**Background**

Workshops that run moulds, lidded fixtures and heavy access doors need to draw two parts together in a straight line and hold them shut. Bolting them takes too long when they are opened many times a shift. They want a heavy pull-action latch toggle clamp: one half bolts to each part, and one person works it by hand.

**Goals**

- Hold 33.3 kN along the line of pull when closed.
- Draw the parts together over at least 50 mm, with the adjustment at its longest.
- Offer at least 25 mm of length adjustment, set with ordinary spanners and kept through repeated use.
- Close with one hand at no more than 200 N, and leave the parts pulled together with at least 5 kN.
- Stay shut with no hand on it, at every setting.
- Leave 45 mm between the closed handle and the mounting face, for a gloved hand.

**Constraints**

- Both halves sit on flat faces in one plane, on a common centre line.
- Existing tapped holes take M10 socket screws to ISO 4762, class 8.8. One part has four on a 57 mm square. The other has four at 35 mm along the pull by 57 mm across.
- Closed, the clamp is at most 300 mm long and 100 mm high.
- Mass is at most 2.2 kg, both halves included.
- It works indoors, in damp air and oil mist.
- Volume is 20,000 a year.
- The maker builds workholding hardware. One fitter assembles each clamp at a bench, and machined pieces should need few set-ups.

**Design reasoning**

**What the load and the travel demand**

I size every piece for the brief's 33.3 kN. This is a static load on the closed clamp. The open lever only has to carry the hand and the rising pull.

**Decisions**

1. **Pull with two legs, not one rod.** A toggle locks when the line of pull passes just beside the lever's pivot. A single central rod would therefore run straight into the pivot pin. A U-bolt passes on both sides of it. Each leg carries 16.65 kN, and on the 84.3 mm² of an M12 thread that is 198 MPa.

2. **Let the pull itself lock the lever.** The pivot stands 31.5 mm above the mounting face and the crossbar seats in the hook at 28 mm. Closed, the cross pin is level with the pivot, so it lies below the line from hook to pivot.
   - At the longest setting the pivot is 79 mm from the crossbar: atan(3.5/79) = 2.5° past dead centre. At the shortest it is about 4°.
   - The pull then presses the lever onto a pad on the base, and no spring is needed.
   - Passing dead centre stretches the U-bolt only 0.03 to 0.05 mm more than the closed position does.

3. **Make the crank 40 mm.** The crossbar must go 14 mm behind its seat to clear the hook's lip, so 50 mm of draw needs 64 mm of stroke. With the lever swinging 153.5°, a 30 mm crank gives about 30 × (1 + cos 26.5°) = 57 mm, which is too short. The 40 mm crank gives 74 mm, after the 2 mm lost to the slope of the legs.

4. **Adjust on the threads.** Slotted mounting holes would be simpler, but four M10 screws at about 25 kN each and a friction of 0.15 hold only 15 kN. Instead, nuts on the legs trap a cross pin that swivels in the lever.
   - Nylon-insert lock nuts take the pull. Thin jam nuts on the other side keep the setting.
   - At the longest setting two thread pitches stand out of the lock nuts. From there 29 mm remains until the two plates touch.

5. **Let the hook bear in the U-bolt's bends.** The legs are 52 mm apart. A hook touching only the straight part of the crossbar would load it 16 mm inboard of each leg. The throat's ends curve away, so contact moves out into the bends and that lever falls to about 11.6 mm. This also centres the U-bolt.
   - The 11 mm rod is boron bolt steel, 23MnB4, tempered to class 10.9.
   - I estimate 740 MPa inside the bends against a yield of 940. M10 legs on 9 mm rod would bend (11/9)³ = 1.8 times as hard, and yield.

6. **Put the pivot pin in double shear.** The lever's fork has two 6 mm cheeks around a 9.5 mm lug.
   - With an 11.88 mm shank, shear is 33,300 / (2 × 110.8) = 150 MPa.
   - Bending is 16,650 N × 5.6 mm / 165 mm³ = about 570 MPa, against about 800. A 10 mm pin would see nearly 1,000.

7. **Use a 19.88 mm cross pin in a 24 mm wide boss.** With even bearing in the boss, the moment at its middle is 16,650 × (26 − 6) = 333 N m, or about 430 MPa. The nuts' corners come within 15 mm of the centre line, which leaves 3 mm beside the boss.

8. **Sink the mounting screws 3 mm.** Both plates are 78 mm wide and 10 mm thick. The M10 heads then top out at 17 mm, and the lock nuts pass over the base's screws at about 20.5 mm. Without the recesses almost no gap would be left.

9. **Raise the handle clear of the face.** It climbs from the boss, so the underside of the grip is 57 mm above the mounting face at its inner end and 66 mm near the tip. A soft PVC skin, 1.8 mm thick, covers the last 94 mm. A finger stop, moulded on under its inner end, hangs about 11 mm below it.

**How each piece is made**

- **Base, lever and catch:** investment cast in 42CrMo4, tempered to about 30 HRC and zinc plated. Milling the base from a solid block would turn about three quarters of it into chips. Casting also forms the fork's slot and the hook's throat with slides in the wax die. It asks for filleted roots, which the lug and hook have at 2 mm but the slot's floor still lacks, and for stock on the machined faces.
- **Pivot pin:** 42CrMo4, sized on a header as a plain pin with no step in the shear planes.
- **Cross pin:** turned from 42CrMo4 bar, then spot-faced and drilled.
- **U-bolt:** ends peeled to 10.75 mm and thread-rolled, then bent cold and hardened. It is baked after plating, because at this hardness hydrogen could crack it.
- **Grip:** PVC moulded over the plated handle.
- **Bought:** two DIN 936 thin nuts and two DIN 985 lock nuts, all M12.

**Bench assembly**

1. Start with the lever, its grip already moulded on.
2. Grease the lug, set the fork over it, and push in the pivot pin. Rivet both ends against a stop, so that the fork stays free.
3. Grease the cross pin and centre it in the boss.
4. Run a jam nut onto each leg and pass the legs through the cross pin from the catch side.
5. Fit the lock nuts, cycle the clamp on a test catch, and pack the catch loose.

**Check against the brief**

- **33.3 kN held:** to be tested. The sections worked above stay below yield at 33.3 kN. The tightest places are the U-bolt's bends and the edges of the lever's pivot bores, where I estimate 770 MPa against about 800. So thin a margin on an estimate doesn't show that the bores hold: their stress has to be worked out, and the cheeks thickened if it passes yield. Fatigue in the bends is still to be worked out too.
- **50 mm draw at the longest setting:** met, about 60 mm at most (74 − 14). At shorter settings the open handle meets the hook sooner and the draw falls.
- **25 mm adjustment:** met, 29 mm. Whether the setting keeps through repeated use is to be tested. The nuts take a 19 mm spanner, but with 4.5 mm between flat and boss, room for its jaws has to be checked.
- **200 N and 5 kN:** to be tested. A hand at mid-grip gives 200 × 0.138 = 28 N m. From 9° before dead centre the pull passes within 4.2 mm of the pivot, so that moment can balance 6.6 kN. With the handle 25 mm shorter and the grip that much further in, it would be 200 × 0.113 / 4.2 = 5.4 kN, barely above the 5 kN asked. The result depends on how stiff the mounted parts are, and on pin friction, which these sums leave out. At a friction of 0.1 the two greased pins add about 1.6 mm to the 4.2 mm, which cuts 6.6 kN to about 4.8, below the 5 kN asked. Stiffness and friction must both be worked in before release, and the crank shortened if the pull then falls short.
- **Stays shut:** met by geometry, 2.5° to 4° past dead centre. Vibration is to be tested. A pad height wrong by 0.3 mm shifts the angle by about 0.5°, so pads and bores need the closest control.
- **45 mm for the hand:** met, 57 mm under the grip's inner end and 46.5 mm under the finger stop. At the shortest setting the leg tips come right up to the grip, on either side. A grip starting 25 mm further in would have them under it, where they could crush fingers as the lever closes. The finger stop keeps the hand about 6 mm beyond the tips. The hand belongs outside that stop, because the tips can still crush fingers under the bare handle. That hazard stays open: the tips need a cover, which isn't in the model yet. With the lever wide open, the handle's last 25 mm is at least 55 mm above the mounting face and clears the 39.5 mm high hook.
- **300 × 100 mm closed:** met, about 294 × 82 mm.
- **2.2 kg:** met, 1.9 kg.
- **Mounting holes:** met, 11 mm holes on both patterns. Above about 15 kN, friction alone won't hold the plates. They can slip within the hole clearance until the screws bear. From centred screws that is (11 − 10) / 2 = 0.5 mm at each plate, which can slacken the pull that keeps the lever shut. So the fitting instructions must say that both plates are pushed towards each other against their screws before these are tightened.
- **Damp and oil:** zinc on all the steel. Corrosion, pin wear and the soft PVC in oil are to be tested.
- **20,000 a year:** the processes suit it. Not costed. The machined pieces' set-ups still have to be planned and counted.

design.py (build123d, millimetres) builds the pieces and their assembly, and ends with product, the parts list, where each made piece names the folder of its shop programs. Its other words: bodies: what moves as one, the first standing still; joins: how the copies of a body hold; joints: a tree, each at 0 in the pose drawn; after: joints that move first; holds_by: the pair that keeps a setting, or hand, or load; loose: taken away before the rest moves; stops: copies that meet at the end of a range; followers: pushed along until they touch; order: each copy with the way it comes from, and how far; show: about six seconds of the product at work; stands: false if it is held, hung or bolted down; mounted: what a wall, door or bench holds; set: formed after fitting; yearly: how many are made in a year; spec: the ratings, loads, sizes and flows of such a product; turn: leaves its place by turning.

FILE: design.py
from functools import cache
from math import acos, asin, cos, degrees, radians, sin, tan

from build123d import *


# Both plates take four M10 socket screws, ISO 4762
PLATE_W, PLATE_T, EDGE_R, ROUND_R, ROOT_R = 78, 10, 1, 1.5, 2
HOLE_SPAN, HOLE_D, RECESS_D, RECESS_DEPTH, RECESS_R = 57, 11, 18, 3, 0.5
HOLE_EDGE = 0.5  # chamfer of holes and bores; on top it clears the fillet under a screw's head
RELIEF_W, RELIEF_DEPTH = 30, 1  # runs under each plate from end to end

# Base
BASE_L, BASE_CORNER = 85, 4
PIVOT_X, PIVOT_Z = -20.5, 31.5
LUG_R, LUG_T, LUG_SLOPE = 12.5, 9.5, 13
FOOT_W, SHOULDER_W, SHOULDER_Z = 25, 11.5, 16
PAD_X, PAD_L, PAD_W, PAD_Z, PAD_TAPER = 24, 27, 25, 11, 20

# Lever, as it lies when closed: origin on the pivot, x through the cross pin
OPEN = 153.5
CRANK, FORK_W, SLOT_W, NOSE_R, BELLY_R, LEVER_EDGE = 40, 22, 10, 12, 60, 2
BOSS_R, BOSS_W, BOSS_BORE = 14.5, 24, 20
STOP_X, STOP_L, STOP_W, STOP_TAPER, STOP_DROP = 37.5, 16, 17.5, 14, PIVOT_Z - PAD_Z
BACK_SLOPE, BACK_L, CREST_R = 34.5, 39, 60
NECK_SLOPE, NECK_AT, NECK_L, NECK_H, NECK_R = 35, 46, 7, 10.5, 4  # where the fork narrows to the handle
HANDLE_W, HANDLE_MID, HANDLE_END, HANDLE_TIP_H = 10, (101, 45), (178, 48), 11.5
FLUTE, FLUTE_DEPTH, FLUTE_TAPER = [(82, 30.5), (141, 41.5), (82, 38)], 0.5, 70
GRIP_X, SKIN, GRIP_DRAFT = 91.5, 1.8, 1  # the leg tips reach this far out at the shortest setting
GUARD_L, GUARD_W, GUARD_H, GUARD_Z = 6, 12, 16, 15  # finger stop; its upper end merges into the grip
FLOOR_SLOPE = 21  # wide open, the heel of the slot's floor rests on the lug's front slope
WEDGE = radians(BACK_SLOPE + LUG_SLOPE + OPEN - 180)
FLOOR_AT = Vector((LUG_R + NOSE_R * sin(WEDGE)) / cos(WEDGE), NOSE_R).rotate(Axis.Z, BACK_SLOPE - FLOOR_SLOPE).X

# Pins, both greased at assembly
PIVOT_D, PIN_PLAY = 12, 0.12  # 0.09 once plated; one plain shank through the lug and both cheeks
HEAD_D, HEAD_H, HEAD_EDGE, DIMPLE_D, DIMPLE_DEPTH = 14, 2.5, 0.8, 7, 0.3
CROSS_L, CROSS_D, CROSS_EDGE, CROSS_HOLE = 77, BOSS_BORE - PIN_PLAY, 1, 12.5
SEAT, SEAT_D = 7.5, 22.5  # spot-faced nut seats, their floors this far from the pin's axis

# U-bolt and nuts: M12 x 1.75, ISO 261; thin nuts DIN 936, lock nuts DIN 985 of class 8
THREAD_D, PITCH, THREAD_L = 12, 1.75, 73
ROD_D, BLANK_D = 11, 10.75  # the ends are peeled before rolling: plated, their pitch diameter is 10.78 (6g: 10.68 to 10.83)
LEG_L, LEG_SPAN = 142, 52  # a leg, from its tip to the crossbar's axis
BEND_R = 16  # about one rod diameter inside, as bolt steel asks
NUT_AF, NUT_EDGE, JAM_H, LOCK_H, LOCK_HEX_H = 19, 2, 7, 12, 8.5
COLLAR_D, LIP_D, LIP_T, RING_D = 18, 14.5, 0.6, 16
TIP_OUT, JAM_GAP = 8, 14

# Catch
CATCH_L, CATCH_CORNER, CATCH_SPAN, BAND_W, BAND_H = 57, 6, 35, 34, 0.5
HOOK_W, HOOK_TOP, HOOK_TIP, HOOK_BACK, HOOK_SLOPE, CROWN_R = 31, 39.5, -7.5, 22.5, 6, 12  # to reach the bends
THROAT_X, THROAT_Z, THROAT_R, LIP_SLOPE, RAMP_SLOPE = 1, 28, 5.75, 10, 45
SADDLE_R, SADDLE_ANGLE = 7.5, 25  # the throat's ends curve away and bear this far round the U-bolt's bends, which centres it
SADDLE_EASE = BEND_R - ROD_D / 2 - SADDLE_R
SADDLE_Y = LEG_SPAN / 2 - BEND_R + SADDLE_EASE * sin(radians(SADDLE_ANGLE))
STEP_X, STEP_Z, TOE_X = -8.5, 15, -14.5
CATCH_AT, CATCH_TURN = Vector(-57, -104.5, 0), 66

ALONG_Y = (90, 0, 0)
STANDING = (Align.CENTER, Align.CENTER, Align.MIN)


def slab(length, width, height, corner):
    with BuildPart() as part:
        with BuildSketch():
            RectangleRounded(length, width, corner)
        extrude(amount=height)
        fillet(part.edges().group_by(Axis.Z)[-1], EDGE_R)
    return part.part


def root_edges(part):
    """Where a lug or hook stands on its plate."""
    return part.faces().filter_by(Plane.XY).filter_by_position(Axis.Z, PLATE_T, PLATE_T)[0].inner_wires().edges()


def side_edges(part):
    """The outline on both sides of a shape that is symmetric in y."""
    return part.faces().filter_by_position(Axis.Y, -0.1, 0.1).edges().filter_by(lambda e: abs(e.center().Y) > 1)


def bore(diameter, length, edge=HOLE_EDGE):
    """A hole along z, chamfered at both ends."""
    with BuildPart() as hole:
        with Locations((0, 0, -length / 2)):
            Cone(diameter / 2 + edge, diameter / 2, edge, align=STANDING)
        mirror(about=Plane.XY)
        Cylinder(diameter / 2, length)
    return hole.part


def mounting(length, span):
    """What both plates lose: four recessed holes and the relief underneath."""
    with BuildPart() as part:
        with Locations((0, 0, PLATE_T - RECESS_DEPTH)), GridLocations(span, HOLE_SPAN, 2, 2):
            Cylinder(RECESS_D / 2, RECESS_DEPTH, align=STANDING)
        fillet(part.edges().group_by(Axis.Z)[0], RECESS_R)
        with Locations((0, 0, (PLATE_T - RECESS_DEPTH) / 2)), GridLocations(span, HOLE_SPAN, 2, 2):
            add(bore(HOLE_D, PLATE_T - RECESS_DEPTH))
        Box(length, RELIEF_W, RELIEF_DEPTH, align=STANDING)
    return part.part


def make_base():
    with BuildPart() as base:
        with BuildSketch(Plane.XZ):  # lug
            with BuildLine():
                crown = CenterArc((PIVOT_X, PIVOT_Z), LUG_R, LUG_SLOPE, 180 - 2 * LUG_SLOPE)
                drop = (crown @ 0).Y - PLATE_T
                run = drop * tan(radians(LUG_SLOPE))
                Polyline(crown @ 1, crown @ 1 + (-run, -drop), crown @ 0 + (run, -drop), crown @ 0)
            make_face()
        extrude(amount=FOOT_W, both=True)
        with BuildSketch(Plane.YZ):  # its flared foot and flat cheeks
            Polygon((-FOOT_W / 2, PLATE_T), (FOOT_W / 2, PLATE_T), (SHOULDER_W / 2, SHOULDER_Z), (-SHOULDER_W / 2, SHOULDER_Z), align=None)
            with Locations((0, PIVOT_Z)):
                Rectangle(LUG_T, 2 * (PIVOT_Z - SHOULDER_Z))
        extrude(amount=BASE_L, both=True, mode=Mode.INTERSECT)
        add(slab(BASE_L, PLATE_W, PLATE_T, BASE_CORNER))
        fillet(root_edges(base), ROOT_R)
        with BuildSketch(Plane.XY.offset(PLATE_T)), Locations((PAD_X, 0)):  # stop pad
            RectangleRounded(PAD_L, PAD_W, ROUND_R)
        extrude(amount=PAD_Z - PLATE_T, taper=PAD_TAPER)
        add(mounting(BASE_L, HOLE_SPAN), mode=Mode.SUBTRACT)
        with Locations((PIVOT_X, 0, PIVOT_Z)):
            Cylinder(PIVOT_D / 2, LUG_T, rotation=ALONG_Y, mode=Mode.SUBTRACT)
    return base.part


def lever_outline():
    """Side view: nose, hollow belly, boss, back and handle."""
    a, b = NOSE_R + BELLY_R, BOSS_R + BELLY_R
    belly_way = 360 - degrees(acos((a * a + CRANK * CRANK - b * b) / (2 * a * CRANK)))
    belly_centre = Vector(a, 0).rotate(Axis.Z, belly_way)
    with BuildSketch() as outline:
        with BuildLine():
            nose = CenterArc((0, 0), NOSE_R, 90 + BACK_SLOPE, belly_way - 90 - BACK_SLOPE)
            belly = TangentArc(nose @ 1, belly_centre + (Vector(CRANK, 0) - belly_centre) * BELLY_R / b, tangent=nose % 1)
            boss = TangentArc(belly @ 1, Vector(BOSS_R, 0).rotate(Axis.Z, NECK_SLOPE) + (CRANK, 0), tangent=belly % 1)
            neck = PolarLine(boss @ 1, NECK_H, 90 + NECK_SLOPE)
            back = PolarLine(nose @ 0, BACK_L, BACK_SLOPE)
            top = ThreePointArc(back @ 1, HANDLE_MID, HANDLE_END)
            tip = TangentArc(top @ 1, top @ 1 - (0, HANDLE_TIP_H), tangent=top % 1)
            TangentArc(tip @ 1, neck @ 1, tangent=tip % 1)
        make_face()
        fillet(outline.vertices().sort_by_distance(back @ 1)[0], CREST_R)
        fillet(outline.vertices().sort_by_distance(neck @ 1)[0], NECK_R)
    return outline.sketch


def flutes(width):
    """The shallow, tapering hollow in each side of the handle; the grip follows it."""
    with BuildPart() as part:
        with BuildSketch(Plane.XZ.offset(width / 2 - FLUTE_DEPTH)) as floor:
            Polygon(*FLUTE, align=None)
            fillet(floor.vertices(), RECESS_R)
        extrude(amount=FLUTE_DEPTH, taper=-FLUTE_TAPER)
        mirror(about=Plane.XZ)
    return part.part


@cache
def lever_body():
    """The lever without its slot and bores."""
    far = 2 * HANDLE_END[0]
    with BuildPart() as body:
        with BuildSketch(Plane.XZ):
            add(lever_outline())
        extrude(amount=FORK_W, both=True)
        with BuildSketch(Plane.XY.rotated((0, -NECK_SLOPE, 0))) as plan:  # thick fork, slim handle
            side = [(-far, FORK_W / 2), (NECK_AT, FORK_W / 2), (NECK_AT + NECK_L, HANDLE_W / 2), (far, HANDLE_W / 2)]
            Polygon(*[(x, -y) for x, y in side], *side[::-1], align=None)
            fillet(plan.vertices().filter_by_position(Axis.X, 0, far / 2), NECK_R)
        extrude(amount=far, both=True, mode=Mode.INTERSECT)
        fillet(side_edges(body), LEVER_EDGE)
        add(flutes(HANDLE_W), mode=Mode.SUBTRACT)
        with BuildSketch(Plane.XY.offset(-BOSS_BORE / 2)), Locations((STOP_X, 0)):  # stop pad
            RectangleRounded(STOP_L, STOP_W, NECK_R)
        extrude(amount=STOP_DROP - BOSS_BORE / 2, dir=(0, 0, -1), taper=STOP_TAPER)
        fillet(body.edges(Select.NEW), EDGE_R / 2)
        with BuildPart() as boss, Locations((CRANK, 0, 0)):
            Cylinder(BOSS_R, BOSS_W, rotation=ALONG_Y)
            chamfer(boss.edges().filter_by(GeomType.CIRCLE), HEAD_EDGE)
    return body.part


def slot(width, floor):
    """The room between the fork's cheeks."""
    with BuildPart() as room, Locations(Rot(0, -FLOOR_SLOPE, 0) * Pos(floor - CRANK / 2, 0, 0)):
        Box(CRANK, width, 2 * CRANK)
    return room.part


def make_lever():
    with BuildPart() as lever:
        add(lever_body())
        add(slot(SLOT_W, FLOOR_AT), mode=Mode.SUBTRACT)
        Cylinder(PIVOT_D / 2, FORK_W, rotation=ALONG_Y, mode=Mode.SUBTRACT)
        with Locations((CRANK, 0, 0)):
            add(bore(BOSS_BORE, BOSS_W), rotation=ALONG_Y, mode=Mode.SUBTRACT)
    return lever.part


@cache
def grip_outside():
    with BuildPart() as grip:
        with BuildSketch(Plane.XZ):
            add(lever_outline())
            offset(amount=SKIN)
            split(bisect_by=Plane.YZ.offset(GRIP_X))
        extrude(amount=HANDLE_W / 2 + SKIN, taper=GRIP_DRAFT)
        fillet(grip.edges().group_by(Axis.Y)[0].filter_by(GeomType.CIRCLE), LEVER_EDGE + SKIN)
        with BuildPart() as guard:  # finger stop
            with BuildSketch(Plane.XZ), Locations((GRIP_X + EDGE_R + GUARD_L / 2, GUARD_Z + GUARD_H / 2)):
                RectangleRounded(GUARD_L, GUARD_H, ROUND_R)
            extrude(amount=GUARD_W / 2, taper=GRIP_DRAFT)
            fillet(guard.edges().group_by(Axis.Y)[0], EDGE_R)
        mirror(about=Plane.XZ)
        add(flutes(HANDLE_W + 2 * SKIN), mode=Mode.SUBTRACT)
    return grip.part


def make_grip():
    # moulded over the handle, whose curve and flutes key it
    with BuildPart() as grip:
        add(grip_outside())
        add(lever_body(), mode=Mode.SUBTRACT)
    return grip.part


def make_pivot_pin():
    """As riveted, both ends alike; the axis is z."""
    with BuildPart() as pin:
        with Locations((0, 0, FORK_W / 2)):
            Cylinder(HEAD_D / 2, HEAD_H, align=STANDING)
        chamfer(pin.edges().group_by(Axis.Z)[-1], HEAD_EDGE)
        with Locations((0, 0, FORK_W / 2 + HEAD_H - DIMPLE_DEPTH)):  # left by the riveting peen
            Cone(0, DIMPLE_D / 2, DIMPLE_DEPTH, align=STANDING, mode=Mode.SUBTRACT)
        mirror(about=Plane.XY)
        Cylinder((PIVOT_D - PIN_PLAY) / 2, FORK_W)
    return pin.part


def make_cross_pin():
    """The axis is y; the legs pass along z."""
    with BuildPart() as pin:
        Cylinder(CROSS_D / 2, CROSS_L, rotation=ALONG_Y)
        chamfer(pin.edges().filter_by(GeomType.CIRCLE), CROSS_EDGE)
        with Locations(Plane.XY.offset(SEAT), Plane.XY.reverse().offset(SEAT)), GridLocations(0, LEG_SPAN, 1, 2):
            Cylinder(SEAT_D / 2, CROSS_D, align=STANDING, mode=Mode.SUBTRACT)
        with GridLocations(0, LEG_SPAN, 1, 2):
            Hole(CROSS_HOLE / 2)
    return pin.part


def make_u_bolt():
    """The tips stand on z = 0, the crossbar runs along y."""
    with BuildPart() as bolt:
        with BuildLine(Plane.YZ):
            FilletPolyline((-LEG_SPAN / 2, 0), (-LEG_SPAN / 2, LEG_L), (LEG_SPAN / 2, LEG_L), (LEG_SPAN / 2, 0), radius=BEND_R)
        with BuildSketch(), Locations((0, -LEG_SPAN / 2)):
            Circle(ROD_D / 2)
        sweep()
        with GridLocations(0, LEG_SPAN, 1, 2):
            Cylinder(THREAD_D / 2, THREAD_L, align=STANDING)
        chamfer(bolt.edges().group_by(Axis.Z)[0], CROSS_EDGE)
    return bolt.part


def hexagon(height):
    with BuildPart() as nut:
        Cylinder(NUT_AF / 2 + NUT_EDGE, height, align=STANDING)
        for end in (0, -1):
            rim = nut.faces().sort_by(Axis.Z)[end]
            chamfer(rim.edges(), NUT_EDGE + 0.25, angle=30, reference=rim)
        with BuildSketch():
            RegularPolygon(NUT_AF / 2, 6, major_radius=False)
            Circle(THREAD_D / 2, mode=Mode.SUBTRACT)
        extrude(amount=height, mode=Mode.INTERSECT)
    return nut.part


def make_jam_nut():
    return hexagon(JAM_H)


def make_lock_nut_insert():
    # The ring's bore is smaller than the thread, which it grips; drawn at the thread's size
    with BuildPart() as ring:
        with BuildSketch(Plane.XY.offset(LOCK_HEX_H)):
            Circle(RING_D / 2)
            Circle(THREAD_D / 2, mode=Mode.SUBTRACT)
        extrude(amount=LOCK_H - LOCK_HEX_H - LIP_T)
    return ring.part


def make_lock_nut():
    with BuildPart() as nut:
        with BuildSketch(Plane.XY.offset(LOCK_HEX_H)):  # collar, rolled over the insert
            Circle(COLLAR_D / 2)
            Circle(LIP_D / 2, mode=Mode.SUBTRACT)
        extrude(amount=LOCK_H - LOCK_HEX_H)
        fillet(nut.faces().sort_by(Axis.Z)[-1].outer_wire().edges(), ROUND_R)
        add(hexagon(LOCK_HEX_H))
        add(make_lock_nut_insert(), mode=Mode.SUBTRACT)
    return nut.part


def make_catch():
    with BuildPart() as catch:
        with BuildSketch(Plane.XZ) as hook:
            with BuildLine():
                throat = CenterArc((THROAT_X, THROAT_Z), THROAT_R, RAMP_SLOPE - 90, 180 - RAMP_SLOPE - LIP_SLOPE)
                lip = PolarLine(throat @ 1, (throat @ 1).X - HOOK_TIP, 180 - LIP_SLOPE, length_mode=LengthMode.HORIZONTAL)
                ramp = PolarLine(throat @ 0, (throat @ 0).Y - STEP_Z, 180 + RAMP_SLOPE, length_mode=LengthMode.VERTICAL)
                crown = (HOOK_BACK - (HOOK_TOP - PLATE_T) * tan(radians(HOOK_SLOPE)), HOOK_TOP)
                Polyline(lip @ 1, (HOOK_TIP, HOOK_TOP), crown, (HOOK_BACK, PLATE_T), (TOE_X, PLATE_T), (STEP_X, STEP_Z), ramp @ 1)
            make_face()
            fillet(hook.vertices().sort_by_distance(crown)[0], CROWN_R)
            fillet(hook.vertices().filter_by_position(Axis.Y, STEP_Z - 1, STEP_Z + 1), ROOT_R)
            fillet(hook.vertices().filter_by_position(Axis.X, HOOK_TIP - 0.1, HOOK_TIP + 0.1).filter_by_position(Axis.Y, THROAT_Z, HOOK_TOP), ROUND_R)
        extrude(amount=HOOK_W / 2, both=True)
        fillet(side_edges(catch).filter_by(lambda e: e.center().Z > PLATE_T + 0.1), EDGE_R)
        with BuildPart(mode=Mode.SUBTRACT):  # saddle
            with BuildSketch(Plane.XZ.offset(SADDLE_Y)), Locations((THROAT_X, THROAT_Z)):
                Circle(THROAT_R)
            revolve(axis=Axis((THROAT_X + THROAT_R + SADDLE_R, -SADDLE_Y, 0), (0, 0, 1)), revolution_arc=90)
            mirror(about=Plane.XZ)
        add(slab(CATCH_L, PLATE_W, PLATE_T, CATCH_CORNER))
        fillet(root_edges(catch), ROOT_R)
        add(slab(CATCH_L, BAND_W, PLATE_T + BAND_H, ROUND_R))
        add(mounting(CATCH_L, CATCH_SPAN), mode=Mode.SUBTRACT)
    return catch.part


PIVOT = Vector(PIVOT_X, 0, PIVOT_Z)
LEVER_AT = Pos(PIVOT) * Rot(0, -OPEN, 0)
CROSS = (LEVER_AT * Pos(CRANK, 0, 0)).position
REACH = LEG_L - TIP_OUT - SEAT
DROOP = degrees(asin((CROSS.Z - ROD_D / 2) / REACH))
CROSS_AT = Pos(CROSS) * Rot(0, -90 - DROOP, 0)
LEGS = [CROSS_AT * Pos(0, y, 0) for y in (-LEG_SPAN / 2, LEG_SPAN / 2)]
LOCK_AT = [leg * Pos(0, 0, -SEAT) * Rot(180, 0, turn) for leg, turn in zip(LEGS, (30, 15))]
ALONG_LEG = Vector(-cos(radians(DROOP)), 0, -sin(radians(DROOP)))

# At work: the lock nuts are run on until two pitches stand out, the jam nuts tightened, the catch put on the centre line
# and the U-bolt dropped over its hook. From there 29 mm of adjustment are left, until the catch butts on the base.
TAKE_UP, CATCH_SET, HOOKING, LIFT = LOCK_H + 2 * PITCH - TIP_OUT, Vector(-152, 0, 0), 142, 50
SEATED = THROAT_X + THROAT_R - ROD_D / 2 - SADDLE_EASE * (1 - cos(radians(SADDLE_ANGLE)))  # the crossbar's axis in the throat
SADDLE_RIDE = 2  # tilted, the bends ride up the saddle's flanks
ADJUST, TURNS = THREAD_L - TIP_OUT - 2 * SEAT - JAM_H, 360 / PITCH
POLE = (CATCH_AT + CATCH_SET) / 2 + (CATCH_AT - CATCH_SET).rotate(Axis.Z, 90) / (2 * tan(radians(CATCH_TURN / 2)))


def closing(angle, height=THROAT_Z):
    """The joints with the lever this far from closed and the crossbar at this height; once seated, it draws the catch."""
    pin = PIVOT + Vector(CRANK, 0, 0).rotate(Axis.Y, -angle)
    slope = asin((pin.Z - height) / (REACH - TAKE_UP))
    crossbar = pin.X - (REACH - TAKE_UP) * cos(slope)
    seat = CATCH_SET.X + SEATED - SADDLE_RIDE * abs(sin(slope))
    return {"lever": OPEN - angle, "swivel": DROOP - degrees(slope) - OPEN + angle, "catch.slide": min(0, seat - crossbar)}


if __name__ == "__main__":
    jam_nut, lock_nut, insert = make_jam_nut(), make_lock_nut(), make_lock_nut_insert()
    assembly = Compound(children=[
        Location() * make_base(),  # Base-1
        LEVER_AT * make_lever(),  # Lever-1
        LEVER_AT * make_grip(),  # Grip-1
        LEVER_AT * Rot(-90, 0, 0) * make_pivot_pin(),  # Pivot pin-1
        CROSS_AT * make_cross_pin(),  # Cross pin-1
        CROSS_AT * Pos(0, 0, -SEAT - TIP_OUT) * make_u_bolt(),  # U-bolt-1
        *[leg * Pos(0, 0, SEAT + JAM_GAP) * Rot(0, 0, 15) * jam_nut for leg in LEGS],  # Jam nut
        *[place * lock_nut for place in LOCK_AT],  # Lock nut
        *[place * insert for place in LOCK_AT],  # Lock nut insert
        Pos(CATCH_AT) * Rot(0, 0, CATCH_TURN) * make_catch(),  # Catch-1
    ])

NUT_THREAD = {"male": False, "d": THREAD_D, "pitch": PITCH, "from": [0, 0, 0]}
BACKED_OFF = {f"jam {n}": (ADJUST - JAM_GAP) * TURNS for n in (1, 2)}
# Holding capacity in N, closed: the lever lies on its pad 2.5 degrees past dead centre; a hand can set about 6.6 kN.
# At the rating the U-bolt (yield 940 MPa) has about 630 in its crossbar and 740 inside its bends, the pivot pin (800) 570.
# The crossbar's stroke is 74 mm; over a catch that stays where it was drawn to, the lever opens 139 degrees and the stroke is 66.
RATING = 33300
product = {
    "name": "Pull-action latch toggle clamp",
    "yearly": 20000,
    "pieces": {
        "Base": {"folder": "base", "material": "alloy steel 42CrMo4", "finish": "zinc steel"},
        "Lever": {"folder": "lever", "material": "alloy steel 42CrMo4", "finish": "zinc steel"},
        "Catch": {"folder": "catch", "material": "alloy steel 42CrMo4", "finish": "zinc steel"},
        "Grip": {"folder": "grip", "material": "PVC", "finish": "#ee1f2b plastic"},  # soft PVC
        "Pivot pin": {"folder": "pivot_pin", "material": "alloy steel 42CrMo4", "finish": "zinc steel", "set": True},
        "Cross pin": {"folder": "cross_pin", "material": "alloy steel 42CrMo4", "finish": "zinc steel"},
        "U-bolt": {"folder": "u_bolt", "material": "bolt steel 23MnB4", "finish": "zinc steel",
                   "threads": [{"male": True, "d": THREAD_D, "pitch": PITCH, "from": [0, y, 0], "to": [0, y, THREAD_L]} for y in (-LEG_SPAN / 2, LEG_SPAN / 2)]},
        "Jam nut": {"bought": "thin hexagon nut DIN 936 M12", "material": "steel", "finish": "zinc steel", "threads": [{**NUT_THREAD, "to": [0, 0, JAM_H]}]},
        "Lock nut": {"bought": "nylon-insert lock nut DIN 985 M12", "material": "steel", "finish": "zinc steel", "threads": [{**NUT_THREAD, "to": [0, 0, LOCK_HEX_H]}]},
        "Lock nut insert": {"bought": "nylon-insert lock nut DIN 985 M12", "material": "PA6", "finish": "#2b3a80 plastic"},
    },
    "bodies": {
        "base": ["Base-1"], "lever": ["Lever-1", "Grip-1", "Pivot pin-1"], "cross pin": ["Cross pin-1"], "u-bolt": ["U-bolt-1"], "catch": ["Catch-1"],
        **{f"jam nut {n}": [f"Jam nut-{n}"] for n in (1, 2)},
        **{f"lock nut {n}": [f"Lock nut-{n}", f"Lock nut insert-{n}"] for n in (1, 2)},
    },
    "joins": [["Grip-1", "Lever-1", "overmould"], ["Pivot pin-1", "Lever-1", "stake"]],
    "joints": [
        # Closed, the U-bolt's pull holds the lever on its pad past dead centre; open, it lies on its other stop; the hand holds it between
        {"name": "lever", "type": "hinge", "on": "base", "moves": "lever", "at": PIVOT, "axis": [0, 1, 0], "range": [0, OPEN], "holds_by": "hand"},
        {"name": "swivel", "type": "hinge", "on": "lever", "moves": "cross pin", "at": CROSS, "axis": [0, 1, 0], "range": [-140, 20],
         "after": {"lever": OPEN - 10}, "holds_by": "hand"},
        {"name": "reach", "type": "slide", "on": "cross pin", "moves": "u-bolt", "at": CROSS, "axis": -ALONG_LEG, "range": [0, ADJUST], "after": BACKED_OFF},
        *[{"name": f"jam {n}", "type": "screw", "on": "u-bolt", "moves": f"jam nut {n}", "at": leg.position, "axis": ALONG_LEG, "pitch": PITCH,
           "range": [-JAM_GAP * TURNS, (ADJUST - JAM_GAP) * TURNS]} for n, leg in enumerate(LEGS, 1)],
        *[{"name": f"lock {n}", "type": "screw", "on": "u-bolt", "moves": f"lock nut {n}", "at": leg.position, "axis": ALONG_LEG, "pitch": PITCH,
           "range": [0, ADJUST * TURNS], "after": BACKED_OFF | ({"lock 1": ADJUST * TURNS} if n == 2 else {})} for n, leg in enumerate(LEGS, 1)],
        {"name": "catch", "type": "turn-slide", "on": "base", "moves": "catch", "at": POLE, "axis": [-1, 0, 0], "about": [0, 0, -1],
         "range": {"slide": [-60, 100], "turn": [0, CATCH_TURN]}, "after": {"lever": OPEN - 90}, "loose": True},
    ],
    "followers": [{"joint": "reach", "between": ["Lock nut-1", "Cross pin-1"], "toward": -1}],
    # The adjustment ends with the jam nuts at the threads' run-out and the cross pin between the nuts
    "stops": [{"joint": "lever", "at": at, "between": ["Lever-1", "Base-1"]} for at in (0, OPEN)]
             + [{"joint": "lock 2", "at": ADJUST * TURNS, "between": ["Lock nut-2", "Cross pin-1"]}],
    "order": [
        {"put": ["Base-1"]},
        {"group": "handle", "steps": [{"put": ["Lever-1"]}, {"put": ["Grip-1"], "from": [-1, 0, 0.3], "travel": 100}]},
        {"put": ["@handle"], "from": [0, 0, 1], "travel": 50},
        {"put": ["Pivot pin-1"], "from": [0, -1, 0], "travel": 40},
        {"put": ["Cross pin-1"], "from": [0, -1, 0], "travel": 60},
        {"group": "bolt", "steps": [{"put": ["U-bolt-1"]}, {"put": ["Jam nut-1", "Jam nut-2"], "from": -ALONG_LEG, "travel": 50}]},
        {"put": ["@bolt"], "from": ALONG_LEG, "travel": 30},
        *[{"put": [f"Lock nut-{n}", f"Lock nut insert-{n}"], "from": -ALONG_LEG, "travel": 15} for n in (1, 2)],
        {"put": ["Catch-1"], "from": [0, 0, 1], "travel": 50},
    ],
    "show": [
        {"move": {f"{nut} {n}": mm * TURNS for nut, mm in (("lock", TAKE_UP), ("jam", TAKE_UP - JAM_GAP)) for n in (1, 2)}, "seconds": 1},
        {"move": closing(HOOKING, LIFT), "seconds": 0.7},
        {"move": {"catch.turn": CATCH_TURN}, "seconds": 1},
        {"move": closing(HOOKING), "seconds": 0.6},
        *[{"move": closing(angle), "seconds": 0.14, "steady": True} for angle in range(136, -1, -8)],
    ],
    "spec": {
        "grams": 1900,
        "mates": [["Base-1", f"holes {HOLE_SPAN}"], ["Catch-1", f"holes {CATCH_SPAN} x {HOLE_SPAN}"]],
        "loads": [{"on": "U-bolt-1", "newtons": RATING, "way": ALONG_LEG, "at": CROSS + ALONG_LEG * REACH},
                  {"on": "Lever-1", "newtons": RATING, "way": (CROSS - PIVOT) / CRANK, "at": CROSS},
                  {"on": "Base-1", "newtons": RATING, "way": [-1, 0, 0], "at": PIVOT},
                  {"on": "Catch-1", "newtons": RATING, "way": Vector(1, 0, 0).rotate(Axis.Z, CATCH_TURN),
                   "at": CATCH_AT + Vector(THROAT_X + THROAT_R, 0, THROAT_Z).rotate(Axis.Z, CATCH_TURN)},
                  {"joint": "lever", "newtons": 200}],
    },
    "stands": False,
    "mounted": ["Base-1"],
}
